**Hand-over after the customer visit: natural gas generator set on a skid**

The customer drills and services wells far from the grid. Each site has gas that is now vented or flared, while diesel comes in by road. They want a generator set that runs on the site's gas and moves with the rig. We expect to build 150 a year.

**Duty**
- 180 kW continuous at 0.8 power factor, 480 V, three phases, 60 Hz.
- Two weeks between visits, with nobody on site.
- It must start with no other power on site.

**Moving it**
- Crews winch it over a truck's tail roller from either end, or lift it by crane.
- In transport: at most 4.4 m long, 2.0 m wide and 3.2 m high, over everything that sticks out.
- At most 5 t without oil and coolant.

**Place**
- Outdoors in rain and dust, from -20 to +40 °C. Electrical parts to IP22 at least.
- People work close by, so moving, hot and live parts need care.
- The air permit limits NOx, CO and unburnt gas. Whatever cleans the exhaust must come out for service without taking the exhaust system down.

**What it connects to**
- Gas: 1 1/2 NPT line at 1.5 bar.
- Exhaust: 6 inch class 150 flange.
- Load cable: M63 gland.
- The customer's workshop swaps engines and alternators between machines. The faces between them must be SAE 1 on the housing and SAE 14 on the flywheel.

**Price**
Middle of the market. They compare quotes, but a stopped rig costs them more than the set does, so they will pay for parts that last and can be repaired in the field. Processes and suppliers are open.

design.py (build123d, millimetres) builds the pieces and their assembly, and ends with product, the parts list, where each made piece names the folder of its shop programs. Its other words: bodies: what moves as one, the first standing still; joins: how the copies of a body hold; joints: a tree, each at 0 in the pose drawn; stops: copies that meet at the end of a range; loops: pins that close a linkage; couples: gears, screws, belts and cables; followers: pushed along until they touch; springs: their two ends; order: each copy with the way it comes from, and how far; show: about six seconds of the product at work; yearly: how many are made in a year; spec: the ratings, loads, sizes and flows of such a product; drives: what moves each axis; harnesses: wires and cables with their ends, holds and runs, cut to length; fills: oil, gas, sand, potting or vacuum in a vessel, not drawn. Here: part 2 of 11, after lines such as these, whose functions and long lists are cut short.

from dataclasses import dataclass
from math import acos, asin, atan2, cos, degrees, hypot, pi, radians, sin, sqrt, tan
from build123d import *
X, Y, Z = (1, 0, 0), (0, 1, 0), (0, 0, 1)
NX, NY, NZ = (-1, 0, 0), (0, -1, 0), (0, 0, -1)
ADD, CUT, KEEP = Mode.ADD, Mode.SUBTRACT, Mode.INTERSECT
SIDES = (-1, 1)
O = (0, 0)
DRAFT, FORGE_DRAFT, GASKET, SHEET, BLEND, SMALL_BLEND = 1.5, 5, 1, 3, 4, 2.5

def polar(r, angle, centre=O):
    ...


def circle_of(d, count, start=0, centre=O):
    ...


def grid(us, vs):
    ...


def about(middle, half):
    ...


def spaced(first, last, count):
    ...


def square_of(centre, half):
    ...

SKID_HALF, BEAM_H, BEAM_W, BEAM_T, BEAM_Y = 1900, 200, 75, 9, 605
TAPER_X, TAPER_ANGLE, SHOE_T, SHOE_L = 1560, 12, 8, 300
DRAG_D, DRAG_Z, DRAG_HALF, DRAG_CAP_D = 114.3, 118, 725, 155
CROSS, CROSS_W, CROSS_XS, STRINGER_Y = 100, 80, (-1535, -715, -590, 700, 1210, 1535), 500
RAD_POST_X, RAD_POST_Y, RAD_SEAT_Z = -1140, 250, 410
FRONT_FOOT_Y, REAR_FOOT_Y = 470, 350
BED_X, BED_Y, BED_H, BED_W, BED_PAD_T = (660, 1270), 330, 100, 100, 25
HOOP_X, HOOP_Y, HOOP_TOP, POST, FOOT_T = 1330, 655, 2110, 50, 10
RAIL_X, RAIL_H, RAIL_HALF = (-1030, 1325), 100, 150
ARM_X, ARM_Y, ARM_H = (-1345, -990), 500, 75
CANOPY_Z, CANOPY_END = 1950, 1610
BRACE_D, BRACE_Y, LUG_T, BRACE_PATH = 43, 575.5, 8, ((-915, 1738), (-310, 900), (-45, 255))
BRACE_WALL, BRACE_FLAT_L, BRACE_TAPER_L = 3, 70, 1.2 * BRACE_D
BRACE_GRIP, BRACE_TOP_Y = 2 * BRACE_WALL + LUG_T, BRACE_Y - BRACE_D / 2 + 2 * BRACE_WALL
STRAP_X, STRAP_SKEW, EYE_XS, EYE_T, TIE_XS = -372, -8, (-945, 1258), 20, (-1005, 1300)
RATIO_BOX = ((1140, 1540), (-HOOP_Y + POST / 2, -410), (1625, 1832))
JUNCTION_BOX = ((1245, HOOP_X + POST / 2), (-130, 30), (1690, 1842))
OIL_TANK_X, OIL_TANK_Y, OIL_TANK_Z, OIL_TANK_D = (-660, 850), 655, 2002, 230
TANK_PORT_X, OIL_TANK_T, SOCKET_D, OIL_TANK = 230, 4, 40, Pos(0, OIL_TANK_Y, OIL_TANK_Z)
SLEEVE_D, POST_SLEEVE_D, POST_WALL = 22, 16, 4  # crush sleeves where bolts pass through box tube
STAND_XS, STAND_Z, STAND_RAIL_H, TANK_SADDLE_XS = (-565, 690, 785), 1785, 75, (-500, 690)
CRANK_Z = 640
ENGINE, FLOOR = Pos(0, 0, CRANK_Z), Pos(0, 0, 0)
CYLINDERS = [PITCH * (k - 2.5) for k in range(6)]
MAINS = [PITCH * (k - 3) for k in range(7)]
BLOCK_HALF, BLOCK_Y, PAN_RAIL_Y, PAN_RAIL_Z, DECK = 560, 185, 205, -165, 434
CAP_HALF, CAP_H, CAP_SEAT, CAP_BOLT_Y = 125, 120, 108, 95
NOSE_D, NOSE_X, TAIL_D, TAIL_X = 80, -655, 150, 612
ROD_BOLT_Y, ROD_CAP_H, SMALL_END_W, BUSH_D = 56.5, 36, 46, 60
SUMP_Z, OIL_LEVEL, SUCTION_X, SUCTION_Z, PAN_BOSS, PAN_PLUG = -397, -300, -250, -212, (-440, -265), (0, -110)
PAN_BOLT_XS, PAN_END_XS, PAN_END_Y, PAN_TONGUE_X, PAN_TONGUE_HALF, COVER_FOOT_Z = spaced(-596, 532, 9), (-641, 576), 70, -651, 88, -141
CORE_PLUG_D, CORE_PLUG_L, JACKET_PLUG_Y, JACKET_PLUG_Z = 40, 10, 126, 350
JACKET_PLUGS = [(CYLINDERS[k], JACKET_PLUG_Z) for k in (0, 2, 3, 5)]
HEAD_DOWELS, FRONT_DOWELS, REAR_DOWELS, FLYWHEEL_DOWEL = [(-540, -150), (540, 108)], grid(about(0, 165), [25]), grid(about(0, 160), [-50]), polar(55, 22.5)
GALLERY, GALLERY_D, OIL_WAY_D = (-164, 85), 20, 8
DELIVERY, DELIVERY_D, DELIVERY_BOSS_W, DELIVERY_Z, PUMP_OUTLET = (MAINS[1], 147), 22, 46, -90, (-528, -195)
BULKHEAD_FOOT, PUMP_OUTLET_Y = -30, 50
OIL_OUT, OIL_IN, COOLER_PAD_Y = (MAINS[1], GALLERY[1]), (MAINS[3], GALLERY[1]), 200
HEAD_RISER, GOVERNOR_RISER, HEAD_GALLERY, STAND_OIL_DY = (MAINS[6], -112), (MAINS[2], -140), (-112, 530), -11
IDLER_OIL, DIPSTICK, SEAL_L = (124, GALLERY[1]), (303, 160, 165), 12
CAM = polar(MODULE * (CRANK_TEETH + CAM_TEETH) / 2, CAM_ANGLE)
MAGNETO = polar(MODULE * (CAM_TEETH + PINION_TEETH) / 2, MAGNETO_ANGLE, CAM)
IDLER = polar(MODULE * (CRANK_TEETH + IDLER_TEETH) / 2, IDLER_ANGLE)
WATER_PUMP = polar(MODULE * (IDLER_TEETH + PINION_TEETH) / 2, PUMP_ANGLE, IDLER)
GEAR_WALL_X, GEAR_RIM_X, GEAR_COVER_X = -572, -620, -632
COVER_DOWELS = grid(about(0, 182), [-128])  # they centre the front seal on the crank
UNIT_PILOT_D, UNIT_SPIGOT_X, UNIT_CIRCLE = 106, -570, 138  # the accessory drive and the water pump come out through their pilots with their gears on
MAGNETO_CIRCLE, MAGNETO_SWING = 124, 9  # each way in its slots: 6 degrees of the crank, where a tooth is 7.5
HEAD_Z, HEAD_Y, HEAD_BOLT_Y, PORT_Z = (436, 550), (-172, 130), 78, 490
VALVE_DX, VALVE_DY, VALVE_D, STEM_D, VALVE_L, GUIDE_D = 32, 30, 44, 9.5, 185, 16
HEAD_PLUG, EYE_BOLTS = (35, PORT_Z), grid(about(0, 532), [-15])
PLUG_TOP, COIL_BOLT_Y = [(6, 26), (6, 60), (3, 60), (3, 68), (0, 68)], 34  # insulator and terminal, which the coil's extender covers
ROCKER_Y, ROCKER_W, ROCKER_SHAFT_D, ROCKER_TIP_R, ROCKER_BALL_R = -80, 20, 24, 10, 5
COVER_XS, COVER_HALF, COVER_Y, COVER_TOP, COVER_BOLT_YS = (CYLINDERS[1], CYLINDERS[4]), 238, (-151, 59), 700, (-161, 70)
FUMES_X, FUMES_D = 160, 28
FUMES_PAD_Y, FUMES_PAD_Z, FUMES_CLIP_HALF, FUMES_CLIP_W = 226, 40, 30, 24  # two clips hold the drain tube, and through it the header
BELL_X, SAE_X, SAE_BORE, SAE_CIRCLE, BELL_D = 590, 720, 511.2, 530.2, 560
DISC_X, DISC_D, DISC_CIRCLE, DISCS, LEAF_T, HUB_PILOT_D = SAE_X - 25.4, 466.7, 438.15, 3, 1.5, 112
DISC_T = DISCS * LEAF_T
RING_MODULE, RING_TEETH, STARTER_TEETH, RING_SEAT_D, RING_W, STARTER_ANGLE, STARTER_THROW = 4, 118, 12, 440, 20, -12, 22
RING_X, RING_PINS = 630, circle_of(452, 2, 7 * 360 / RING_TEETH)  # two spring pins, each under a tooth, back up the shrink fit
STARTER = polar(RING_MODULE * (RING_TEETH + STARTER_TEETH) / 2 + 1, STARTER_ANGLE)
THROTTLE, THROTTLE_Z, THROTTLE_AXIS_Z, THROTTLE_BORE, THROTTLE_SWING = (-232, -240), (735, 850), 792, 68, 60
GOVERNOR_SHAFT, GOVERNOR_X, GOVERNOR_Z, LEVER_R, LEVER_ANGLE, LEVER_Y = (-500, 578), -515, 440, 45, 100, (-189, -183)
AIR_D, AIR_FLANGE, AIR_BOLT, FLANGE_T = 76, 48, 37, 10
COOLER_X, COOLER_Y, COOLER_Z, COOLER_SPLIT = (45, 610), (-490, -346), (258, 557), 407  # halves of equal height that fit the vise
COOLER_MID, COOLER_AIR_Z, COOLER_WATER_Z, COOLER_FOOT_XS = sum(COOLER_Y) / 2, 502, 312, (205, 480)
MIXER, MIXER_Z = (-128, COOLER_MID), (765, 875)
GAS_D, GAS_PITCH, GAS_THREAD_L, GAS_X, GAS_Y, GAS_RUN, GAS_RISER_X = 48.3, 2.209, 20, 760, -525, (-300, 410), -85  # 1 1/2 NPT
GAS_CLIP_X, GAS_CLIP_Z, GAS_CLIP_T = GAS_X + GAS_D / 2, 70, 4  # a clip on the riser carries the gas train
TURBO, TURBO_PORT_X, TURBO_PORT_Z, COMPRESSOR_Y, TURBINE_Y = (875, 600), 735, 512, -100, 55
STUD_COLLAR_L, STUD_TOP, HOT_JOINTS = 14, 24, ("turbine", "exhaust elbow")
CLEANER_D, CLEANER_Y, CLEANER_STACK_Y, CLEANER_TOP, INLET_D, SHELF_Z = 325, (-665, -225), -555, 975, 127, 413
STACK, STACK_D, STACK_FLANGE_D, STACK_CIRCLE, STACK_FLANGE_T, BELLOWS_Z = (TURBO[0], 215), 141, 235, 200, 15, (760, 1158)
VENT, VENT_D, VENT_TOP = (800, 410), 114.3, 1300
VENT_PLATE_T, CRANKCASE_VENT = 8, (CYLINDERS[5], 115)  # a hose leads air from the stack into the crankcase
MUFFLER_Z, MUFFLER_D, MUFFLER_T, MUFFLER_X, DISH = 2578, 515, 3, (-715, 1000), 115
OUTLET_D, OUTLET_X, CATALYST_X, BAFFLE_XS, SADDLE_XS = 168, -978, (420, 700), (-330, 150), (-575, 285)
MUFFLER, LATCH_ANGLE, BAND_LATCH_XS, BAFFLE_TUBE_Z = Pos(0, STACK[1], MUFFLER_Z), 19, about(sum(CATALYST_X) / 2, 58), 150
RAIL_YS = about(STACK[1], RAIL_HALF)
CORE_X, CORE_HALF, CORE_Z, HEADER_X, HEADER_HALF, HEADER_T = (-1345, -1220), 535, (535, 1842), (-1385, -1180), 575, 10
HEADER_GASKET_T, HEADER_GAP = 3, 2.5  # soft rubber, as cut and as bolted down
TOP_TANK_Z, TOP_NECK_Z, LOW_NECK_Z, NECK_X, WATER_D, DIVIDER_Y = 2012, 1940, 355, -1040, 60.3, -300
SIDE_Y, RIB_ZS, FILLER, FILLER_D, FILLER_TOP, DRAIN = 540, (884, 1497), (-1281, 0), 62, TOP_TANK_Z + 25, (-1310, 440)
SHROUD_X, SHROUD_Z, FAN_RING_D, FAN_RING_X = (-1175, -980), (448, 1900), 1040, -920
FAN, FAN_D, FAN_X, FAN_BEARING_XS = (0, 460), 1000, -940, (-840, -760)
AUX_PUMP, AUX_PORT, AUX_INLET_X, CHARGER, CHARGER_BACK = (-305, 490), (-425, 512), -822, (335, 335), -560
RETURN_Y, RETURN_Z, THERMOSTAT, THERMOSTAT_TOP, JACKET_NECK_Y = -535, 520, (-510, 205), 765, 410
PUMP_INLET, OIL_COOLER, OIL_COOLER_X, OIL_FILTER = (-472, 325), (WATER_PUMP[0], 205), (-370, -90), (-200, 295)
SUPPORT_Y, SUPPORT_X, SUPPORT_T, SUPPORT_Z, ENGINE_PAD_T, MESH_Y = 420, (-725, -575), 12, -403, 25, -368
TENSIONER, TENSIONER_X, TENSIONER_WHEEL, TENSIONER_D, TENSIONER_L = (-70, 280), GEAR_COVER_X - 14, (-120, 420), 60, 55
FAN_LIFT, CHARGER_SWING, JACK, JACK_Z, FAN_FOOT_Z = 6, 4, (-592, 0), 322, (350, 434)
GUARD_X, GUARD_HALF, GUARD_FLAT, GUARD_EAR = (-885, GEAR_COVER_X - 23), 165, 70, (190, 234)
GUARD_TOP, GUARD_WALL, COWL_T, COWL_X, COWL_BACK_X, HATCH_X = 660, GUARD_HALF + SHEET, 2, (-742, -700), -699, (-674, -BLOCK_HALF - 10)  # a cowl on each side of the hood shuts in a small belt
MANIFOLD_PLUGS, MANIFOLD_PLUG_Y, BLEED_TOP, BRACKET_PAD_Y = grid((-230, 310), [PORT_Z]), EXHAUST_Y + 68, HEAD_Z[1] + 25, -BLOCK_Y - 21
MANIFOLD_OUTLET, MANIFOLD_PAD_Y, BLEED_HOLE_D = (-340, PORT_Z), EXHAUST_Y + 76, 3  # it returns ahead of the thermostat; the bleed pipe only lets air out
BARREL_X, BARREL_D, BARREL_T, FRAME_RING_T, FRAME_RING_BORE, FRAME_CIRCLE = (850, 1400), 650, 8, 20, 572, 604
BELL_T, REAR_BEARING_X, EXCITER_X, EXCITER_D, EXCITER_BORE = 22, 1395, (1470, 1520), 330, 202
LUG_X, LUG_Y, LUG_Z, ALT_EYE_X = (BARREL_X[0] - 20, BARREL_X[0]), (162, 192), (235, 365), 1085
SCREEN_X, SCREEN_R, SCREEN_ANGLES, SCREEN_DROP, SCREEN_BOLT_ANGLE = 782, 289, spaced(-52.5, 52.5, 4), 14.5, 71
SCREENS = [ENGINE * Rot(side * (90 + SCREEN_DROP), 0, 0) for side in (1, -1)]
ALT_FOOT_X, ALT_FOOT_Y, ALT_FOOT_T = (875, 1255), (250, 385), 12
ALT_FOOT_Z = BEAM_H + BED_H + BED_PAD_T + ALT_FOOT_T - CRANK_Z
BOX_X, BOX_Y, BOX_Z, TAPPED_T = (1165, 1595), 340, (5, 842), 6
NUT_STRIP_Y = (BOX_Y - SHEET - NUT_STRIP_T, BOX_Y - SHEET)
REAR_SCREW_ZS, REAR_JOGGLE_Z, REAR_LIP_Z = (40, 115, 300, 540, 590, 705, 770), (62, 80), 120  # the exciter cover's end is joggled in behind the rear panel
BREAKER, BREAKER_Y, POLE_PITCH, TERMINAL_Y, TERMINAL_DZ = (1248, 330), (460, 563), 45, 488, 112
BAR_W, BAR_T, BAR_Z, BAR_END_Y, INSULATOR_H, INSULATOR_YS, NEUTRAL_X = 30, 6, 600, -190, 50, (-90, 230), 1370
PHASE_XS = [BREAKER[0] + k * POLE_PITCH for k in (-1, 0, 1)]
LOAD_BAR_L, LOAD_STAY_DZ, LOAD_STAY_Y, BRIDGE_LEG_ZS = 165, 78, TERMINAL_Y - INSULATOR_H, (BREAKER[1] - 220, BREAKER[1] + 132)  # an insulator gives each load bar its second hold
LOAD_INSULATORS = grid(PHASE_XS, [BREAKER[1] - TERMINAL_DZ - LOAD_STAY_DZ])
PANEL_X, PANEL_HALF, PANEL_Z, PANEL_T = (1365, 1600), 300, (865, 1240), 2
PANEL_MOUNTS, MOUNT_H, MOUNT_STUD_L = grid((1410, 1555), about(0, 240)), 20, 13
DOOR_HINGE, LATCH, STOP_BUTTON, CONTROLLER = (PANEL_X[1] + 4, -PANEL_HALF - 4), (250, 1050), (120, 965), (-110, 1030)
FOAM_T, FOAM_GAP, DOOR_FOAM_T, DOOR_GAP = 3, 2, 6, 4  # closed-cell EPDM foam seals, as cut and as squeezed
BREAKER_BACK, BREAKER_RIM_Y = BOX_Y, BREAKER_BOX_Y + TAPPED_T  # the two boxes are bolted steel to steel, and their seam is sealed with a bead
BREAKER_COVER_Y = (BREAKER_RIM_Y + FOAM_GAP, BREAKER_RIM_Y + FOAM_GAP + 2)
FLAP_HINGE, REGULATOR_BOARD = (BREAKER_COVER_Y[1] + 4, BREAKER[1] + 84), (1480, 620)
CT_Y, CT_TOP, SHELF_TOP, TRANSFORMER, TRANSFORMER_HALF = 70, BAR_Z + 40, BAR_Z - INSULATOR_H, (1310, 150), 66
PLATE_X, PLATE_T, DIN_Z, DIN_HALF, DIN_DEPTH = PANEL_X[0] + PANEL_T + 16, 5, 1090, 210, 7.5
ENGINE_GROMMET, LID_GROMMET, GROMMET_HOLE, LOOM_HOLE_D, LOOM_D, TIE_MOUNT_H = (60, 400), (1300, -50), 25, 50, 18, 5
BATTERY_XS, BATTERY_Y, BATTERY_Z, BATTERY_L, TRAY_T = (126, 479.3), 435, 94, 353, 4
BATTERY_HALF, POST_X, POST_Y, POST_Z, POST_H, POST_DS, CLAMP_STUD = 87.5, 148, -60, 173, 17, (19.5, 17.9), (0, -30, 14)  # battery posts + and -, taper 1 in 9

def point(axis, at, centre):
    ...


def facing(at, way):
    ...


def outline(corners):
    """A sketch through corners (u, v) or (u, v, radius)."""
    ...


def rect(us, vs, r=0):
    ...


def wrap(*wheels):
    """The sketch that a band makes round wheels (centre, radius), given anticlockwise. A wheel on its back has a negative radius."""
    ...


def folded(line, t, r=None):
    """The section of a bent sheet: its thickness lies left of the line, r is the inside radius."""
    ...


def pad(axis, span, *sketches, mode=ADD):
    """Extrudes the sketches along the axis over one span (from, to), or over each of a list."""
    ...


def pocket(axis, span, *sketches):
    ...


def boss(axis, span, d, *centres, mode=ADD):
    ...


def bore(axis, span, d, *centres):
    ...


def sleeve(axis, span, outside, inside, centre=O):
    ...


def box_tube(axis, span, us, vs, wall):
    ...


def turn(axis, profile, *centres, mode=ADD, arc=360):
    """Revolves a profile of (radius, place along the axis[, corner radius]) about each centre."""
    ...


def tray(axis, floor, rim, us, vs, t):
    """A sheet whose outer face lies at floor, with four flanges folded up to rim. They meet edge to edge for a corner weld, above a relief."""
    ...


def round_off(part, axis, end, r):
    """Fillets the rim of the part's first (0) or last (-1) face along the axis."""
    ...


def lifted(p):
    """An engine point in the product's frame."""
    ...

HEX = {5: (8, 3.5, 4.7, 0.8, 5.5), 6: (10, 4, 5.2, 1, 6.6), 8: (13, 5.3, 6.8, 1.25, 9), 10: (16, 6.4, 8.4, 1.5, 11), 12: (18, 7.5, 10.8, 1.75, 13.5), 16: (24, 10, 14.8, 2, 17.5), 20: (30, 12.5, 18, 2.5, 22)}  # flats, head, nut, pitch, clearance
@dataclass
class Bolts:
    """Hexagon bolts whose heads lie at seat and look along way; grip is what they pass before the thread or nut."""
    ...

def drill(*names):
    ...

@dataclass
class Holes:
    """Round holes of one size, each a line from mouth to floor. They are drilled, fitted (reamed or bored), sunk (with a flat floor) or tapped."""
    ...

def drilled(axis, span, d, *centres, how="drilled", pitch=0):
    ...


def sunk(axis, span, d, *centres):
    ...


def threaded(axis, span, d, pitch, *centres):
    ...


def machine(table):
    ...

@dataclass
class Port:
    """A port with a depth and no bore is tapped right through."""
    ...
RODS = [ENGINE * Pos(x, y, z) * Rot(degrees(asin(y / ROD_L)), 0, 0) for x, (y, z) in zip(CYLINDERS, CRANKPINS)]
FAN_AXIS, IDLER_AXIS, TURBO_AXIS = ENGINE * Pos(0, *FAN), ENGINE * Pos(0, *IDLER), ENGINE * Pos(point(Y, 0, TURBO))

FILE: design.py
HOSE_JOINTS = [((NECK_X, RETURN_Y + 45, TOP_NECK_Z), X), ((NECK_X, THERMOSTAT[1], TOP_NECK_Z), X), ((NECK_X, AUX_PORT[0], LOW_NECK_Z), X), ((NECK_X, JACKET_NECK_Y, LOW_NECK_Z), X),
               (lifted((COOLER_X[1] - 5, RETURN_Y, RETURN_Z)), X), (lifted((*THERMOSTAT, THERMOSTAT_TOP)), Z), (lifted((AUX_INLET_X, AUX_PORT[0], 355)), Z), (lifted((*PUMP_INLET, 0)), Z)]
CLEANER_JOINT_Y = CLEANER_Y[1] + 40
AIR_HOSE = TURBO_AXIS * facing((0, CLEANER_JOINT_Y, 0), Y)
BARB_D, BARB_L, PUMP_VENT, OVERFLOW = 8, 10, (-770, HOSE_JOINTS[0][0][1], TOP_NECK_Z + WATER_D / 2), (FILLER[0] - FILLER_D / 2, FILLER[1], TOP_TANK_Z + 13)
PROBE_ZS, PROBE_BOSS_D, PROBE_BOSS_H = (1875, 1935), 28, 12
PROBES = [facing((STACK[0] + STACK_D / 2 + PROBE_BOSS_H, STACK[1], z), X) for z in PROBE_ZS]
TANK_PORTS = [Rot(angle, 0, 0) * Pos(x, 0, OIL_TANK_D / 2) for x, angle in ((TANK_PORT_X, 0), (STAND_XS[0] + 120, 135))]  # filler and outlet
POSTS = [[Pos(x + side * POST_X, BATTERY_Y + POST_Y, BATTERY_Z + POST_Z) for x in BATTERY_XS] for side in (1, -1)]  # plus and minus
BAND_LATCHES = [MUFFLER * Rot(LATCH_ANGLE, 0, 0) * Pos(x, 0, 0) * Rot(0, 0, angle) * Pos(0, -MUFFLER_D / 2 - MUFFLER_T, 0) for angle in (0, 180) for x in BAND_LATCH_XS]
SIDE_CLIPS, TANK_CLIP, COOLER_CLIPS, CLIP_EYE = grid([-1365], (1790, 1200, 620)), (-470, 1985), grid((130, 390), [-455]), (16, 6.3)
HOSE_CLIPS = [Location(Plane(at, x_dir=eye, z_dir=out)) for at, eye, out in (
    ((CORE_X[0] - 5, *TANK_CLIP), Z, NX), *((point(Y, -SIDE_Y - SHEET, c), NX, NY) for c in SIDE_CLIPS), *((lifted((*c, COOLER_Z[0])), NY, NZ) for c in COOLER_CLIPS))]
BOARD_HALF, BOARD_T, BOARD_CORNER, BOARD_HOLES = (80, 50), 1.6, 3, grid(about(0, 72), about(0, 42))
BOARD = ENGINE * Location(Plane((REGULATOR_BOARD[0], -BOX_Y + 15, REGULATOR_BOARD[1]), x_dir=X, z_dir=Y))
FLAP = ENGINE * facing((BREAKER[0], *FLAP_HINGE), X)
DOOR = ENGINE * Location(Plane((*DOOR_HINGE, sum(PANEL_Z) / 2), x_dir=Y, z_dir=NZ))
INSULATORS = grid(PHASE_XS + [NEUTRAL_X], INSULATOR_YS)
BOX_WALL_XS = (1200, 1290, 1375)
EARTH_POINTS = [ENGINE * Pos(BARREL_X[1] - 16, 0, BARREL_D / 2), ENGINE * Pos(sum(ALT_FOOT_X) / 2, REAR_FOOT_Y, ALT_FOOT_Z), Pos(900, BEAM_Y + BEAM_W / 2, BEAM_H)]  # star point, stator frame, skid
PANEL_EARTHS = [ENGINE * facing((1570, PANEL_T - PANEL_HALF, 1215), Y), ENGINE * facing((PANEL_X[1] - PANEL_T, -190, 1205), NX), ENGINE * Pos(1430, 90, PANEL_Z[0] + PANEL_T)]  # wall, door, floor
GROMMETS = [ENGINE * facing((BOX_X[0] + SHEET / 2, *ENGINE_GROMMET), X), ENGINE * Pos(*LID_GROMMET, BOX_Z[1] + SHEET / 2)]
TIE_MOUNTS = [ENGINE * Location(Plane(at, x_dir=run, z_dir=out)) for at, run, out in (  # place, way of the bundle, way off the face
    ((900, 0, BARREL_D / 2), X, Z), ((1545, PANEL_T - PANEL_HALF, 1150), Z, Y), ((PANEL_X[1] - PANEL_T, -262, 975), Z, NX), ((PANEL_X[1] - PANEL_T, 60, 1040), Y, NX),
    ((1480, SHEET - BOX_Y, 470), Z, Y), ((1440, BOX_Y - SHEET, 700), X, NY), ((CROSS_XS[2] + CROSS_W / 2, 30, -490), Y, X))]

# The dry flanges of the turbine have studs and nuts of A286, which keeps its preload to 650 C
BOLTS = {
    "main caps": Bolts(20, 160, CAP_SEAT, NZ, -CAP_SEAT, grid(MAINS, about(0, CAP_BOLT_Y))),
    "rod caps": Bolts(12, 65, ROD_CAP_H, NZ, -ROD_CAP_H, grid([0], about(0, ROD_BOLT_Y)), frames=RODS),
    "gear housing": Bolts(10, 30, 12, NX, GEAR_WALL_X, [*grid(about(0, 145), (-75, -20)), (60, 235), (-100, 300)]),
    "idler stub": Bolts(16, 70, 46, NX, -606, [IDLER]),
    "gear cover": Bolts(10, 30, 12, NX, GEAR_COVER_X, [polar(165, 80, CAM), polar(69, 130, MAGNETO), polar(69, 200, MAGNETO), polar(69, -25, WATER_PUMP), (-296, -8), (278, -22)]),
    "front support": Bolts(16, 55, 32, NX, GEAR_COVER_X - 20, [(side * y, z) for side in SIDES for y, z in ((150, -135), (192, -90))]),
    "oil pump": Bolts(10, 30, 12, NZ, -CAP_H - 12, grid(MAINS[:1], about(0, 50))),
    "pan": Bolts(8, 25, 12, NZ, PAN_RAIL_Z - 12, grid(PAN_BOLT_XS[1:], about(0, PAN_RAIL_Y - 10))),
    "pan corners": Bolts(8, 25, 12, NZ, PAN_RAIL_Z - 12, grid(PAN_BOLT_XS[:1], about(0, PAN_RAIL_Y - 10))),
    "pan front": Bolts(8, 25, 12, NZ, PAN_RAIL_Z - 12, grid(PAN_END_XS[:1], about(0, PAN_END_Y))),
    "pan rear": Bolts(8, 25, 12, NZ, PAN_RAIL_Z - 12, grid(PAN_END_XS[1:], about(0, PAN_END_Y))),
    "flywheel housing": Bolts(16, 70, 44, X, BELL_X + 14, [*grid(about(0, 150), (-120, 20)), *grid(about(0, 70), [195])]),
    "flywheel": Bolts(16, 55, 30, X, TAIL_X + 30, circle_of(110, 8)),
    "starter": Bolts(12, 40, 14, NX, BELL_X - 14, circle_of(148, 2, STARTER_ANGLE + 90, STARTER)),
    "pulley": Bolts(12, 90, 60, NX, NOSE_X - 60, circle_of(52, 6)),
    "head": Bolts(20, 160, HEAD_Z[1] - DECK, Z, HEAD_Z[1], grid(MAINS, about(0, HEAD_BOLT_Y))),
    "rocker stands": Bolts(10, 140, 116, Z, HEAD_Z[1] + 116, [(x + dx, ROCKER_Y) for x in CYLINDERS for dx in about(0, 11)]),
    "valve covers": Bolts(8, 25, 10, Z, HEAD_Z[1] + 10, grid(CYLINDERS, COVER_BOLT_YS)),
    "coils": Bolts(6, 16, 6, Z, COVER_TOP + 6, grid(CYLINDERS, [COIL_BOLT_Y])),
    "inlet manifold": Bolts(10, 30, 12, NY, HEAD_Y[0] - 12, [(x + dx, PORT_Z) for x in CYLINDERS for dx in about(0, 52)]),
    "exhaust manifold": Bolts(10, 30, 14, Y, HEAD_Y[1] + 14, [(x + dx, PORT_Z) for x in CYLINDERS for dx in about(VALVE_DX, 44)]),
    "throttle body": Bolts(8, 20, FLANGE_T, Z, THROTTLE_Z[0] + FLANGE_T, square_of(THROTTLE, AIR_BOLT)),
    "butterfly": Bolts(5, 8, 2, Z, THROTTLE_AXIS_Z + 1, grid(THROTTLE[:1], about(THROTTLE[1], 16))),  # their tips are peened over
    "bend to throttle": Bolts(8, 20, FLANGE_T, Z, THROTTLE_Z[1] + FLANGE_T, square_of(THROTTLE, AIR_BOLT)),
    "bend to mixer": Bolts(8, 20, FLANGE_T, Z, MIXER_Z[1] + FLANGE_T, square_of(MIXER, AIR_BOLT)),
    "mixer": Bolts(8, 20, FLANGE_T, NZ, MIXER_Z[0] - FLANGE_T, square_of(MIXER, AIR_BOLT)),
    "air elbow": Bolts(8, 20, FLANGE_T, NX, COOLER_X[0] - FLANGE_T, square_of((COOLER_MID, COOLER_AIR_Z), AIR_BOLT)),
    "duct to cooler": Bolts(8, 20, FLANGE_T, X, COOLER_X[1] + FLANGE_T, square_of((COOLER_MID, COOLER_AIR_Z), AIR_BOLT)),
    "duct to turbo": Bolts(8, 20, FLANGE_T, NX, TURBO_PORT_X - FLANGE_T, square_of((COMPRESSOR_Y, COOLER_AIR_Z), AIR_BOLT)),
    "turbine": Bolts(10, 30, 14, NX, TURBO_PORT_X - 14, square_of((TURBINE_Y, TURBO_PORT_Z), 45), spacer=STUD_COLLAR_L),
    "exhaust elbow": Bolts(10, 30, 14, Y, TURBINE_Y + 69, grid(about(TURBO[0], 68), about(TURBO[1], 44)), spacer=STUD_COLLAR_L),
    "bellows foot": Bolts(16, 35, STACK_FLANGE_T, Z, BELLOWS_Z[0] + STACK_FLANGE_T, circle_of(STACK_CIRCLE, 4, 45, STACK)),
    "bellows top": Bolts(16, 55, 2 * STACK_FLANGE_T, Z, BELLOWS_Z[1] + STACK_FLANGE_T, circle_of(STACK_CIRCLE, 4, 45, STACK), True),
    "cooler brackets": Bolts(12, 40, 15, NY, BRACKET_PAD_Y - 15, [(x + dx, z) for x in COOLER_FOOT_XS for dx, z in ((-20, 64), (20, 180))]),
    "cooler feet": Bolts(10, 30, 14, NZ, COOLER_Z[0] - 14, [(x + side * 20, COOLER_MID + side * 35) for x in COOLER_FOOT_XS for side in SIDES]),
    "cooler halves": Bolts(8, 20, 10, Z, COOLER_SPLIT + 10, grid(spaced(COOLER_X[0] + 30, COOLER_X[1] - 30, 11), (COOLER_Y[0] - 10, COOLER_Y[1] + 10))),
    "water inlet": Bolts(8, 20, FLANGE_T, NX, COOLER_X[0] - FLANGE_T, circle_of(104, 2, 40, (COOLER_MID, COOLER_WATER_Z))),
    "return elbow": Bolts(8, 20, FLANGE_T, X, COOLER_X[1] + FLANGE_T, circle_of(104, 2, 40, (COOLER_MID, COOLER_WATER_Z))),
    "accessory drive": Bolts(10, 30, 12, X, -BLOCK_HALF + 12, circle_of(UNIT_CIRCLE, 3, 40, MAGNETO)),
    "magneto": Bolts(8, 20, 10, X, -433, circle_of(MAGNETO_CIRCLE, 2, 0, MAGNETO)),
    "governor": Bolts(8, 20, 10, NZ, GOVERNOR_Z - 10, square_of((GOVERNOR_X, MAGNETO[0]), 33)),  # on flange sealant
    "water pump": Bolts(10, 30, 12, X, -BLOCK_HALF + 12, circle_of(UNIT_CIRCLE, 3, 80, WATER_PUMP)),
    "oil cooler": Bolts(10, 30, 14, Y, PAN_RAIL_Y + 9, grid((OIL_COOLER_X[0] + 35, OIL_COOLER_X[1] + 45), about(OIL_COOLER[1], 80))),
    "thermostat housing": Bolts(10, 140, 122, Y, HEAD_Y[1] + 122, grid(about(THERMOSTAT[0], 38), about(PORT_Z - 5, 25))),
    "water outlet": Bolts(8, 20, FLANGE_T, Z, HEAD_Z[1] + FLANGE_T, square_of(THERMOSTAT, AIR_BOLT)),
    "aux pump": Bolts(10, 40, 22, NX, GEAR_COVER_X - 10, [polar(165, angle, CAM) for angle in (98, 120)]),
    "charger": Bolts(10, 40, 22, NX, GEAR_COVER_X - 10, [polar(69, angle, WATER_PUMP) for angle in (20, 70)]),
    "fan bracket": Bolts(12, 40, 16, NX, -BLOCK_HALF - 16, grid(about(0, 58), (372, 412))),
    "fan jack": Bolts(12, 40, FAN_FOOT_Z[0] - JACK_Z - HEX[12][1], NZ, JACK_Z + HEX[12][1], [JACK]),
    "tensioner": Bolts(10, 40, 25, NX, TENSIONER_X - 25, [TENSIONER]),
    "fan": Bolts(10, 30, 12, NX, FAN_X - 12, circle_of(120, 6, 0, FAN)),
    "belt guard": Bolts(6, 16, SHEET, Y, MESH_Y + SHEET, [(-790, AUX_PORT[1]), (-760, AUX_PORT[1])]),
    "charger guard": Bolts(6, 16, COWL_T + SHEET, Y, GUARD_WALL + COWL_T, grid((COWL_X[0] - 15, COWL_BACK_X + 15), (115, 205)), True),
    "pump guard": Bolts(6, 16, COWL_T + SHEET, NY, -GUARD_WALL - COWL_T, grid((COWL_X[0] - 15, COWL_BACK_X + 15), (450, 500)), True),
    "hatch top": Bolts(6, 16, COWL_T + SHEET, Z, GUARD_TOP + SHEET + COWL_T, grid((HATCH_X[0] + 15, HATCH_X[1] - 20), [25]), True),
    "fan tensioner": Bolts(10, 40, 22, NX, GEAR_COVER_X - 10, [(60, 280), (125, 257)]),
    "upper fumes clip": Bolts(8, 12, SHEET, Y, MANIFOLD_PAD_Y + SHEET, grid(about(FUMES_X, FUMES_CLIP_HALF), [PORT_Z])),
    "lower fumes clip": Bolts(8, 12, SHEET, Y, FUMES_PAD_Y + SHEET, grid(about(FUMES_X, FUMES_CLIP_HALF), [FUMES_PAD_Z])),
    "guard foot": Bolts(10, 20, SHEET, NX, GUARD_X[1], grid(about(0, 122), [-180])),
    "guard ear": Bolts(10, 40, 12 + SHEET, NX, GEAR_COVER_X - SHEET, [GUARD_EAR]),
    "level box": Bolts(8, 60, 50, NY, -SUPPORT_Y - 50, [(-600, OIL_LEVEL - 8), (-590, OIL_LEVEL - 36)]),
    "disc to hub": Bolts(16, 35, DISC_T, NX, DISC_X, circle_of(150, 8)),
    "disc to flywheel": Bolts(12, 25, DISC_T, X, DISC_X + DISC_T, circle_of(DISC_CIRCLE, 8)),
    "adaptor": Bolts(10, 40, 15, X, SAE_X + 15, circle_of(SAE_CIRCLE, 12, 15)),
    "barrel": Bolts(12, 40, 20, NX, BARREL_X[0] - 20, circle_of(FRAME_CIRCLE, 8, 22.5)),
    "screens": Bolts(6, 16, 1.5, Z, SCREEN_R + 1.5, [(SCREEN_X, 0)], frames=[screen * Rot(side * SCREEN_BOLT_ANGLE, 0, 0) for screen, side in grid(SCREENS, SIDES)]),
    "end bell": Bolts(12, 40, BELL_T, X, BARREL_X[1] + BELL_T, circle_of(FRAME_CIRCLE, 8, 22.5)),
    "exciter": Bolts(8, 60, 50, X, EXCITER_X[1], circle_of(304, 4, 45)),
    "rectifier": Bolts(8, 25, 10, X, 1560, circle_of(44, 3)),
    "box left": Bolts(8, 12, SHEET, NY, -BOX_Y, grid(BOX_WALL_XS, [25])),
    "box right": Bolts(8, 12, SHEET, Y, BOX_Y, grid(BOX_WALL_XS, [25])),
    "shelf left": Bolts(6, 16, 2 * SHEET, NY, -BOX_Y, grid(BOX_WALL_XS[::2], [525]), True),
    "shelf right": Bolts(6, 16, 2 * SHEET, Y, BOX_Y, grid(BOX_WALL_XS[::2], [525]), True),
    "rear left": Bolts(6, 16, SHEET, X, BOX_X[1] + SHEET, grid([-sum(NUT_STRIP_Y) / 2], REAR_SCREW_ZS)),
    "rear right": Bolts(6, 16, SHEET, X, BOX_X[1] + SHEET, grid([sum(NUT_STRIP_Y) / 2], REAR_SCREW_ZS)),
    "rear seam": Bolts(6, 16, 2 * SHEET, X, BOX_X[1] + SHEET, grid(about(0, 110), [REAR_LIP_Z - 16]), True),
    "rear edge": Bolts(6, 16, SHEET, Y, BOX_Y, grid([BOX_X[1] - 12], spaced(70, 625, 4))),
    "lid left": Bolts(6, 16, 2 * SHEET, NY, -BOX_Y - SHEET, grid(spaced(1210, 1550, 4), [BOX_Z[1] - 28])),
    "lid right": Bolts(6, 16, 2 * SHEET, Y, BOX_Y + SHEET, grid(spaced(1210, 1550, 4), [BOX_Z[1] - 28])),
    "breaker box": Bolts(8, 20, 2 * SHEET, Y, BREAKER_BACK + SHEET, [(1195, 740), (1520, 740), (1345, 130), (1520, 130)], True),
    "box earth": Bolts(12, 25, 2 * SHEET, NY, BOX_Y - SHEET, [(1500, 340)], True),  # through both boxes, on bare spots
    "breaker bridge": Bolts(8, 20, TAPPED_T + 2 * SHEET, Y, BREAKER_BACK + SHEET + TAPPED_T, grid(about(BREAKER[0], 50), (BRIDGE_LEG_ZS[0] - 30, BRIDGE_LEG_ZS[1] + 30)), True),
    "breaker": Bolts(8, 60, 50, Y, BREAKER_Y[0] + 50, grid(about(BREAKER[0], POLE_PITCH / 2), about(BREAKER[1], 75))),
    "breaker cover": Bolts(6, 16, 2 + FOAM_GAP, Y, BREAKER_COVER_Y[1], [*grid((1163, 1547), spaced(-102, 772, 5)), *grid((1290, 1420), (-102, 772))]),
    "insulators": Bolts(10, 20, SHEET, NZ, SHELF_TOP - SHEET, INSULATORS),
    "bars": Bolts(10, 20, BAR_T, Z, BAR_Z + BAR_T, INSULATORS),
    "stator leads": Bolts(10, 30, BAR_T, Z, BAR_Z + BAR_T, grid(PHASE_XS + [NEUTRAL_X], [BAR_END_Y + 15]), True),
    "current transformer": Bolts(5, 8, SHEET, NZ, SHELF_TOP - SHEET, grid(about(BREAKER[0], 50), [CT_Y])),
    "transformer": Bolts(6, 16, SHEET, Z, SHELF_TOP, square_of(TRANSFORMER, 42)),
    "device rail": Bolts(5, 8, 1, X, PLATE_X + 1, grid(about(0, DIN_HALF - 10), [DIN_Z])),
    "line terminals": Bolts(10, 20, BAR_T, Y, TERMINAL_Y + BAR_T, grid(PHASE_XS, [BREAKER[1] + TERMINAL_DZ])),
    "load terminals": Bolts(10, 20, BAR_T, Y, TERMINAL_Y + BAR_T, grid(PHASE_XS, [BREAKER[1] - TERMINAL_DZ])),
    "load insulators": Bolts(10, 20, TAPPED_T, NY, LOAD_STAY_Y - TAPPED_T, LOAD_INSULATORS),
    "load bars": Bolts(10, 20, BAR_T, Y, TERMINAL_Y + BAR_T, LOAD_INSULATORS),
    "board": Bolts(5, 8, BOARD_T, Z, BOARD_T, BOARD_HOLES, frames=[BOARD]),
    "mounts below": Bolts(8, MOUNT_STUD_L, SHEET, Z, BOX_Z[1] + SHEET, PANEL_MOUNTS, True),  # these two are the studs of the rubber mounts
    "mounts above": Bolts(8, MOUNT_STUD_L, PANEL_T, NZ, PANEL_Z[0], PANEL_MOUNTS, True),
    "controller": Bolts(6, 16, 6 + PANEL_T, X, PANEL_X[1] + 6, grid(about(CONTROLLER[0], 115), about(CONTROLLER[1], 128))),
    "cleaner shelf": Bolts(10, 20, 8, NY, -200, grid([sum(LUG_X) / 2], (305, 345))),
    "vent bracket": Bolts(10, 20, 8, Y, 200, grid([sum(LUG_X) / 2], (305, 345))),
    "stay foot": Bolts(10, 30, 8, NY, -308, grid([630], (-5, 95))),
    "gas clip": Bolts(8, 12, GAS_CLIP_T, NX, GAS_CLIP_X - GAS_CLIP_T, grid(about(GAS_Y, 44), [GAS_CLIP_Z])),
    "air cleaner": Bolts(10, 20, 8, NZ, SHELF_Z - 8, grid(about(TURBO[0], 45), (-520, -300))),
    "cleaner lid": Bolts(6, 16, 6, NY, CLEANER_Y[0] - 6, circle_of(CLEANER_D + 8, 4, 20, TURBO)),
    "front feet": Bolts(16, 35, SUPPORT_T, Z, SUPPORT_Z, grid((-700, -615), about(0, FRONT_FOOT_Y))),
    "rear feet": Bolts(16, 35, ALT_FOOT_T, Z, ALT_FOOT_Z, grid([sum(ALT_FOOT_X) / 2 + dx for dx in (-125, -65, 65, 125)], about(0, REAR_FOOT_Y))),
    "top header": Bolts(8, 25, HEADER_T + HEADER_GAP, NZ, CORE_Z[1] - HEADER_T, grid((-1370, -1195), spaced(-480, 480, 7)), frames=[FLOOR]),
    "bottom header": Bolts(8, 25, HEADER_T + HEADER_GAP, Z, CORE_Z[0] + HEADER_T, grid((-1370, -1195), spaced(-480, 480, 7)), frames=[FLOOR]),
    "side tops": Bolts(8, 25, HEADER_T + SHEET + HEADER_GAP, NZ, CORE_Z[1] - HEADER_T - SHEET, grid(spaced(-1350, -1215, 3), about(0, 561)), frames=[FLOOR]),
    "side bottoms": Bolts(8, 25, HEADER_T + SHEET + HEADER_GAP, Z, CORE_Z[0] + HEADER_T + SHEET, grid(spaced(-1350, -1215, 3), about(0, 561)), frames=[FLOOR]),
    "shroud left": Bolts(8, 20, 2 * SHEET, NY, -SIDE_Y - 2 * SHEET, grid([-1158], spaced(*about(sum(CORE_Z) / 2, 590), 3)), True, [FLOOR]),
    "shroud right": Bolts(8, 20, 2 * SHEET, Y, SIDE_Y + 2 * SHEET, grid([-1158], spaced(*about(sum(CORE_Z) / 2, 590), 3)), True, [FLOOR]),
    "radiator feet": Bolts(12, 25, FOOT_T, NZ, RAD_SEAT_Z - FOOT_T, [(RAD_POST_X, side * RAD_POST_Y + dy) for side in SIDES for dy in about(0, 72)], frames=[FLOOR]),
    "fan guard": Bolts(8, 20, 4 + SHEET, X, SHROUD_X[1] + 4, circle_of(FAN_RING_D + 90, 4, 45, (0, CRANK_Z + FAN[1])), True, [FLOOR]),
    "brace left top": Bolts(12, 40, BRACE_GRIP, NY, -BRACE_TOP_Y, BRACE_PATH[:1], True, [FLOOR]),
    "brace right top": Bolts(12, 40, BRACE_GRIP, Y, BRACE_TOP_Y, BRACE_PATH[:1], True, [FLOOR]),
    "brace left foot": Bolts(12, 40, BRACE_GRIP, NY, -BEAM_Y, BRACE_PATH[2:], True, [FLOOR]),
    "brace right foot": Bolts(12, 40, BRACE_GRIP, Y, BEAM_Y, BRACE_PATH[2:], True, [FLOOR]),
    "hoop feet": Bolts(12, 40, FOOT_T + BEAM_T, Z, BEAM_H + FOOT_T, grid(about(HOOP_X, 48), about(0, HOOP_Y)), True, [FLOOR]),
    "cradle": Bolts(12, 90, ARM_H, Z, TOP_TANK_Z + ARM_H, grid((-1312, -1250), about(0, ARM_Y)), frames=[FLOOR]),
    "saddles": Bolts(12, 40, FOOT_T, Z, HOOP_TOP + RAIL_H + FOOT_T, grid([x + 42 for x in SADDLE_XS], RAIL_YS), frames=[FLOOR]),
    "band": Bolts(10, 140, 126, Z, 64, [(0, -14)], True, BAND_LATCHES),
    "hose clips": Bolts(5, 8, 2, Z, 2, [O], frames=HOSE_CLIPS),
    "ratio box": Bolts(8, 60, POST, NY, -HOOP_Y - POST / 2, grid([HOOP_X], (1665, 1795)), frames=[FLOOR]),
    "junction box": Bolts(6, 16, SHEET, X, JUNCTION_BOX[0][1] + SHEET, [(-105, 1715), (5, 1817)], frames=[FLOOR]),
    "battery strap": Bolts(8, 20, SHEET + 4, Z, BATTERY_Z + SHEET, grid(BATTERY_XS, [BATTERY_Y + 118]), True, [FLOOR]),
}

PORTS = {
    **{f"cross way {k + 1}": Port("Oil pressure sensor" if k == 5 else "Screw plug", "Cylinder block", (MAINS[k], BLOCK_Y + 5, GALLERY[1]), Y, 10, BLOCK_Y + 5 - GALLERY[0]) for k in (0, 2, 4, 5, 6)},
    "cross way 2": Port("Screw plug", "Cylinder block", (MAINS[1], -BLOCK_Y, GALLERY[1]), NY, 10, 128),
    "governor feed": Port("Hose nipple", "Cylinder block", (GOVERNOR_RISER[0], -BLOCK_Y - 10, 395), NY, 6, BLOCK_Y + 10 + GOVERNOR_RISER[1]),
    "governor return": Port("Hose nipple", "Cylinder block", (-250, -BLOCK_Y - 10, 395), NY, 8, 36),
    "turbo feed": Port("Hose nipple", "Cylinder block", (BLOCK_HALF, HEAD_RISER[1], 370), X, 6, BLOCK_HALF - HEAD_RISER[0]),
    "turbo drain": Port("Large hose nipple", "Cylinder block", (BLOCK_HALF, -140, 300), X, 20, 62),
    "dipstick": Port("Dipstick", "Cylinder block", DIPSTICK, Z, 10, 75),
    **{f"{end} gallery plug": Port("Screw plug", "Cylinder head", (side * BLOCK_HALF, *HEAD_GALLERY), (side, 0, 0)) for end, side in zip(("front", "rear"), SIDES)},
    **{f"{end} eye bolt": Port("Eye bolt", "Cylinder head", (*spot, HEAD_Z[1]), Z) for end, spot in zip(("front", "rear"), EYE_BOLTS)},
    "level vent": Port("Hose nipple", "Oil pan", (-565, -BLOCK_Y - 6, -215), NY, depth=18),
    "oil level": Port("Hose nipple", "Oil pan", (-250, -BLOCK_Y - 6, OIL_LEVEL - 38), NY, depth=21),
    "governor drain": Port("Hose nipple", "Accessory drive", (GOVERNOR_X - 38, MAGNETO[0], 408), NX, 8, 30),
    "balance": Port("Hose nipple", "Air elbow", (0, COOLER_MID, COOLER_AIR_Z - 48), NZ, 6, 18),
    "coolant sensor": Port("Coolant sensor", "Thermostat housing", (THERMOSTAT[0], BOLTS["thermostat housing"].seat, PORT_Z + 40), Y, 10, 22),
    "manifold return": Port("Large hose nipple", "Thermostat housing", (THERMOSTAT[0], BOLTS["thermostat housing"].seat, PORT_Z), Y, 20, 26),
    "manifold outlet": Port("Large hose nipple", "Exhaust manifold", point(Y, MANIFOLD_PAD_Y, MANIFOLD_OUTLET), Y, depth=16),
    "crankcase vent": Port("Large hose nipple", "Cylinder block", point(Y, COOLER_PAD_Y, CRANKCASE_VENT), Y, 20, 56),
    "pump outlet": Port("Large hose nipple", "Oil pump", point(Y, PUMP_OUTLET_Y, PUMP_OUTLET), Y, 20, PUMP_OUTLET_Y),
    "delivery": Port("Large hose nipple", "Cylinder block", (*DELIVERY, DELIVERY_Z), NZ, 20, GALLERY[1] + 12 - DELIVERY_Z),
    "vent stack": Port("Large hose nipple", "Vent bracket", (*VENT, SHELF_Z - VENT_PLATE_T), NZ, depth=VENT_PLATE_T),
    "speed sensor": Port("Speed sensor", "Flywheel housing", (RING_X + RING_W / 2, 0, BELL_D / 2), Z, depth=32),
}
CORE_PLUGS = [*((point(Y, JACKET_PLUG_Y, c), Y) for c in JACKET_PLUGS), *((point(X, side * BLOCK_HALF, HEAD_PLUG), (side, 0, 0)) for side in SIDES), *((point(Y, MANIFOLD_PLUG_Y, c), Y) for c in MANIFOLD_PLUGS)]
DOWELS = [*((point(Z, DECK, c), Z) for c in HEAD_DOWELS), *((point(X, -BLOCK_HALF, c), NX) for c in FRONT_DOWELS), *((point(X, BLOCK_HALF, c), X) for c in REAR_DOWELS),
          *((point(X, GEAR_RIM_X + GASKET / 2, c), NX) for c in COVER_DOWELS), (point(X, TAIL_X, FLYWHEEL_DOWEL), X)]
AIR_JOINTS = [((*THROTTLE, THROTTLE_Z[0]), Z), ((*THROTTLE, THROTTLE_Z[1]), Z), ((*MIXER, MIXER_Z[1]), Z), ((*MIXER, MIXER_Z[0]), NZ),
              ((COOLER_X[0], COOLER_MID, COOLER_AIR_Z), NX), ((COOLER_X[1], COOLER_MID, COOLER_AIR_Z), X), ((TURBO_PORT_X, COMPRESSOR_Y, COOLER_AIR_Z), NX)]


# ---- Skid
def taper(along, up):
    return polar(up, TAPER_ANGLE + 90, polar(along, TAPER_ANGLE, (TAPER_X, 0)))


BEAM_HOLES = {
    "drag pipe copes": sunk(Y, (0, BEAM_W), DRAG_D, *grid(about(0, SKID_HALF), [DRAG_Z])),
    "hoop bolt holes": drilled(Z, (BEAM_H, BEAM_H - BEAM_T), 13.5, *[(side * x, y - BEAM_Y) for x, y in BOLTS["hoop feet"].centres[1::2] for side in SIDES]),  # at both ends, so that the beams are alike
}
BEAM_NOSES = [[(side * x, z) for x, z in (taper(0, -1), taper(0, SHOE_T), taper(400, SHOE_T), (SKID_HALF + 50, -1))] for side in SIDES]


def make_skid_beam():
    with BuildPart() as p:
        pad(X, about(0, SKID_HALF - 10), outline([O, (BEAM_W, 0), (BEAM_W, BEAM_T), (BEAM_T, BEAM_T), (BEAM_T, BEAM_H - BEAM_T), (BEAM_W, BEAM_H - BEAM_T), (BEAM_W, BEAM_H), (0, BEAM_H)]))
        pocket(Y, (0, BEAM_W), *map(outline, BEAM_NOSES))
        machine(BEAM_HOLES)
    return p.part


def make_skid_shoe():
    with BuildPart() as p:
        pad(Z, (0, SHOE_T), rect((0, SHOE_L), about(0, BEAM_W / 2)))
    return p.part


def make_drag_pipe():
    with BuildPart() as p:
        sleeve(Y, about(0, DRAG_HALF), DRAG_D, DRAG_D - 17)
    return p.part


def make_drag_cap():
    with BuildPart() as p:
        boss(Y, about(0, FOOT_T / 2), DRAG_CAP_D)
    return p.part


def make_cross_member():
    with BuildPart() as p:
        box_tube(Y, about(0, BEAM_Y), about(0, CROSS_W / 2), (0, CROSS), 6)
    return p.part


def make_skid_stringer():
    with BuildPart() as p:
        box_tube(X, (CROSS_XS[0] + CROSS_W / 2, CROSS_XS[1] - CROSS_W / 2), about(0, POST / 2), (0, ARM_H), 4)
    return p.part


def make_bed_rail():
    with BuildPart() as p:
        box_tube(X, BED_X, about(0, BED_W / 2), (0, BED_H), 8)
    return p.part


BED_PAD_HOLES = {"foot threads": threaded(Z, (BED_PAD_T, 0), 16, 2, *[(x, 0) for x, _ in BOLTS["rear feet"].centres[::2]])}


def make_bed_pad():
    with BuildPart() as p:
        pad(Z, (0, BED_PAD_T), rect(ALT_FOOT_X, about(0, 40), 5))
        machine(BED_PAD_HOLES)
    return p.part


ENGINE_PAD_HOLES = {"foot threads": threaded(Z, (ENGINE_PAD_T, 0), 16, 2, *[(x, 0) for x, _ in BOLTS["front feet"].centres[::2]])}


def make_engine_pad():
    with BuildPart() as p:
        pad(Z, (0, ENGINE_PAD_T), rect((-735, -565), about(0, 70), 5))
        machine(ENGINE_PAD_HOLES)
    return p.part


def make_radiator_post():
    with BuildPart() as p:
        box_tube(Z, (CROSS, RAD_SEAT_Z - FOOT_T), about(0, CROSS_W / 2), about(0, CROSS / 2), 6)
    return p.part


def make_radiator_seat():
    with BuildPart() as p:
        pad(Z, (-FOOT_T, 0), rect(about(0, 55), about(0, 92), 8))
        bore(Z, (-FOOT_T, 0), 13.5, *grid([0], about(0, 72)))
    return p.part


def make_brace_lug():
    with BuildPart() as p:
        pad(Y, about(0, LUG_T / 2), outline([(-55, -120), (25, -120), (25, 35, 30), (-55, 35, 30)]))
        bore(Y, about(0, LUG_T), 13.5)
    return p.part


def make_battery_tray():
    rim = TRAY_T + 0.2
    with BuildPart() as p:
        tray(Z, BATTERY_Z - TRAY_T, BATTERY_Z + 36, (BATTERY_XS[0] - BATTERY_L / 2 - rim, CROSS_XS[3] - CROSS_W / 2), (BATTERY_Y - BATTERY_HALF - rim, BEAM_Y), TRAY_T)
        drill("battery strap")
    return p.part


def battery_post(d, foot):
    return [(0, foot), (d / 2, foot), (d / 2 - POST_H / 18, foot + POST_H), (0, foot + POST_H)]


def make_battery():
    with BuildPart() as p:
        pad(Z, (0, POST_Z), rect(about(0, BATTERY_L / 2), about(0, BATTERY_HALF), 8))
        round_off(p.part, Z, 0, 5)
        pad(Z, (POST_Z, POST_Z + POST_H), rect(about(0, BATTERY_L / 2), (-30, BATTERY_HALF), 8))
        for side, d in zip((1, -1), POST_DS):
            turn(Z, battery_post(d, POST_Z), (side * POST_X, POST_Y))
    return p.part


def post_clamp(d):
    *stud, top = CLAMP_STUD
    with BuildPart() as p:
        pad(Z, (1, top), wrap((O, 15), (stud, 11)), rect(about(0, 9), (0, 26), 2))
        pad(X, [(-13, -9), (9, 13)], outline(circle_of(11, 6, 0, (20, 7.5))))
        boss(Z, (top, top + 16), 8, stud)
        turn(Z, battery_post(d, 0), mode=CUT)
        pocket(Z, (0, top), rect(about(0, 1), (0, 26)))
        boss(X, about(0, 9), 6, (20, 7.5))
    return p.part


def make_plus_clamp():
    return post_clamp(POST_DS[0])


def make_minus_clamp():
    return post_clamp(POST_DS[1])


def make_battery_strap():
    back, top = BATTERY_Y + BATTERY_HALF + SHEET, BATTERY_Z + POST_Z + POST_H
    with BuildPart() as p:
        pad(X, (BATTERY_XS[0] - 60, BATTERY_XS[1] + 60), folded([(back - 50, top), (back, top), (back, BATTERY_Z), (back + 45, BATTERY_Z)], SHEET))
        drill("battery strap")
    return p.part


def make_stand_post():
    with BuildPart() as p:
        box_tube(Z, (BEAM_H, STAND_Z), about(0, POST / 2), about(0, POST / 2), 4)
    return p.part


def make_stand_rail():
    with BuildPart() as p:
        box_tube(X, (OIL_TANK_X[0] - 10, STAND_XS[2] + 40), about(0, POST / 2), (0, STAND_RAIL_H), 4)
    return p.part


def make_tank_saddle():
    foot = STAND_Z + STAND_RAIL_H - OIL_TANK_Z
    with BuildPart() as p:
        pad(X, about(0, LUG_T / 2), outline([(-25, foot), (25, foot), (90, -75), (-90, -75)]))
        bore(X, about(0, LUG_T), OIL_TANK_D)
    return p.part


OIL_TANK_HOLES = {"socket holes": Holes(SOCKET_D, [(port.position, (port * Pos(0, 0, -10)).position) for port in TANK_PORTS])}


def make_oil_tank_shell():
    with BuildPart() as p:
        sleeve(X, OIL_TANK_X, OIL_TANK_D, OIL_TANK_D - 2 * OIL_TANK_T)
        machine(OIL_TANK_HOLES)
    return p.part


def make_oil_tank_end():
    with BuildPart() as p:
        boss(X, about(0, OIL_TANK_T / 2), OIL_TANK_D)
    return p.part


def make_tank_socket():
    with BuildPart() as p:
        boss(Z, (-8, 14), SOCKET_D)
        pad(Z, (14, 24), outline(circle_of(28, 6)))
        bore(Z, (-8, 6), 24)
        bore(Z, (6, 24), 3)
    return p.part


def make_tank_outlet():
    with BuildPart() as p:
        add(make_tank_socket())
        boss(Z, (24, 30), 12)
        bore(Z, (6, 30), 7)
    return p.part


# ---- Top frame
def make_hoop_foot():
    with BuildPart() as p:
        pad(Z, (0, FOOT_T), rect(about(0, 68), about(0, POST / 2), 4))
        bore(Z, (0, FOOT_T), 13.5, *grid(about(0, 48), [0]))
    return p.part


BOX_POST_SPOTS, POST_SLEEVE_L = [(0, z) for _, z in BOLTS["ratio box"].centres], POST - POST_WALL
BOX_POST_HOLES = {"bolt holes": drilled(Y, (-POST / 2, POST_WALL - POST / 2), 9, *BOX_POST_SPOTS), "sleeve holes": drilled(Y, (POST / 2, POST / 2 - POST_WALL), POST_SLEEVE_D + 0.5, *BOX_POST_SPOTS)}


def make_box_post():
    """A post of the hoop; the ratio control box can hang on either."""
    with BuildPart() as p:
        box_tube(Z, (BEAM_H + FOOT_T, HOOP_TOP), about(0, POST / 2), about(0, POST / 2), POST_WALL)
        machine(BOX_POST_HOLES)
    return p.part


def make_post_sleeve():
    with BuildPart() as p:
        sleeve(Z, (0, POST_SLEEVE_L), POST_SLEEVE_D, 10)
    return p.part


def make_hoop_bar():
    with BuildPart() as p:
        box_tube(Y, about(0, HOOP_Y - POST / 2), about(0, POST / 2), (-POST, 0), 4)
    return p.part


def make_back_plate():
    with BuildPart() as p:
        pad(X, (0, SHEET), rect(about(0, HOOP_Y), (CRANK_Z + BOX_Z[1] + 12, CANOPY_Z), 4))
        pocket(X, (0, SHEET), rect((-HOOP_Y - 10, RATIO_BOX[1][1] + 3), (RATIO_BOX[2][0] - 3, RATIO_BOX[2][1] + 3), 3))
        bore(X, (0, SHEET), 6.6, *BOLTS["junction box"].centres)
    return p.part


def make_canopy():
    root = HOOP_X + POST / 2 + SHEET
    with BuildPart() as p:
        pad(X, (root, CANOPY_END), folded([(HOOP_Y - 15, -62), (HOOP_Y - 15, 0), (15 - HOOP_Y, 0), (15 - HOOP_Y, -62)], SHEET))
        pocket(Y, about(0, HOOP_Y), outline([(root, -62), (CANOPY_END, -62), (CANOPY_END, -22)]))
    return p.part


ROOF_RAIL_HOLES = {"sleeve holes": drilled(Z, (RAIL_H, 0), SLEEVE_D, *[(x, 0) for x, _ in BOLTS["saddles"].centres[::2]])}


def make_roof_rail():
    with BuildPart() as p:
        box_tube(X, RAIL_X, about(0, POST / 2), (0, RAIL_H), 5)
        machine(ROOF_RAIL_HOLES)
    return p.part


def make_roof_tie():
    with BuildPart() as p:
        box_tube(Y, about(0, RAIL_HALF - POST / 2), about(0, POST / 2), (0, RAIL_H), 5)
    return p.part


def make_cradle_bar():
    with BuildPart() as p:
        box_tube(Y, about(0, ARM_Y - POST / 2), about(0, POST / 2), (-ARM_H, 0), 4)
    return p.part


CRADLE_ARM_HOLES = {"sleeve holes": drilled(Z, (ARM_H, 0), SLEEVE_D, *[(x, 0) for x, _ in BOLTS["cradle"].centres[::2]])}


def make_cradle_arm():
    with BuildPart() as p:
        box_tube(X, ARM_X, about(0, POST / 2), (0, ARM_H), 4)
        machine(CRADLE_ARM_HOLES)
    return p.part


def crush_sleeve(length):
    with BuildPart() as p:
        sleeve(Z, (0, length), SLEEVE_D, 14)
    return p.part


RAIL_SLEEVE_HOLES = {"saddle thread": threaded(Z, (RAIL_H, RAIL_H - 35), 12, HEX[12][3])}


def make_rail_sleeve():
    with BuildPart() as p:
        sleeve(Z, (0, RAIL_H), SLEEVE_D, 10)
        machine(RAIL_SLEEVE_HOLES)
    return p.part


def make_arm_sleeve():
    return crush_sleeve(ARM_H)


def make_lifting_eye():
    """Two lift the bare top frame, before the muffler goes on; one lifts the alternator. The whole set is slung from its drag pipes."""
    with BuildPart() as p:
        sleeve(Y, about(0, EYE_T / 2), 84, 52, (0, 36))
        pocket(Y, about(0, EYE_T / 2), rect(about(0, 42), (-10, 0)))
    return p.part


def make_pipe_strap():
    low, high = TOP_NECK_Z + WATER_D / 2, HOOP_TOP + RAIL_H
    with BuildPart() as p:
        pad(X, about(0, 50), folded([(-585, low), (-535, low), (-60, high), (15, high)], 6, 8))
    return p.part


def beyond(end, corner, by):
    """The point that lies so far past the end of a line from the corner."""
    return Vector(end) + (Vector(end) - Vector(corner)).normalized() * by


BRACE_TOP, BRACE_KNEE, BRACE_FOOT = (point(Y, 0, corner) for corner in BRACE_PATH)
BRACE = dict(path=[beyond(BRACE_TOP, BRACE_KNEE, 25), BRACE_KNEE, beyond(BRACE_FOOT, BRACE_KNEE, 25)], d=BRACE_D, wall=BRACE_WALL, bend=130)
BRACE_HOLES = {"bolt holes": drilled(Y, about(0, BRACE_D / 2), 13.5, *BRACE_PATH[::2])}
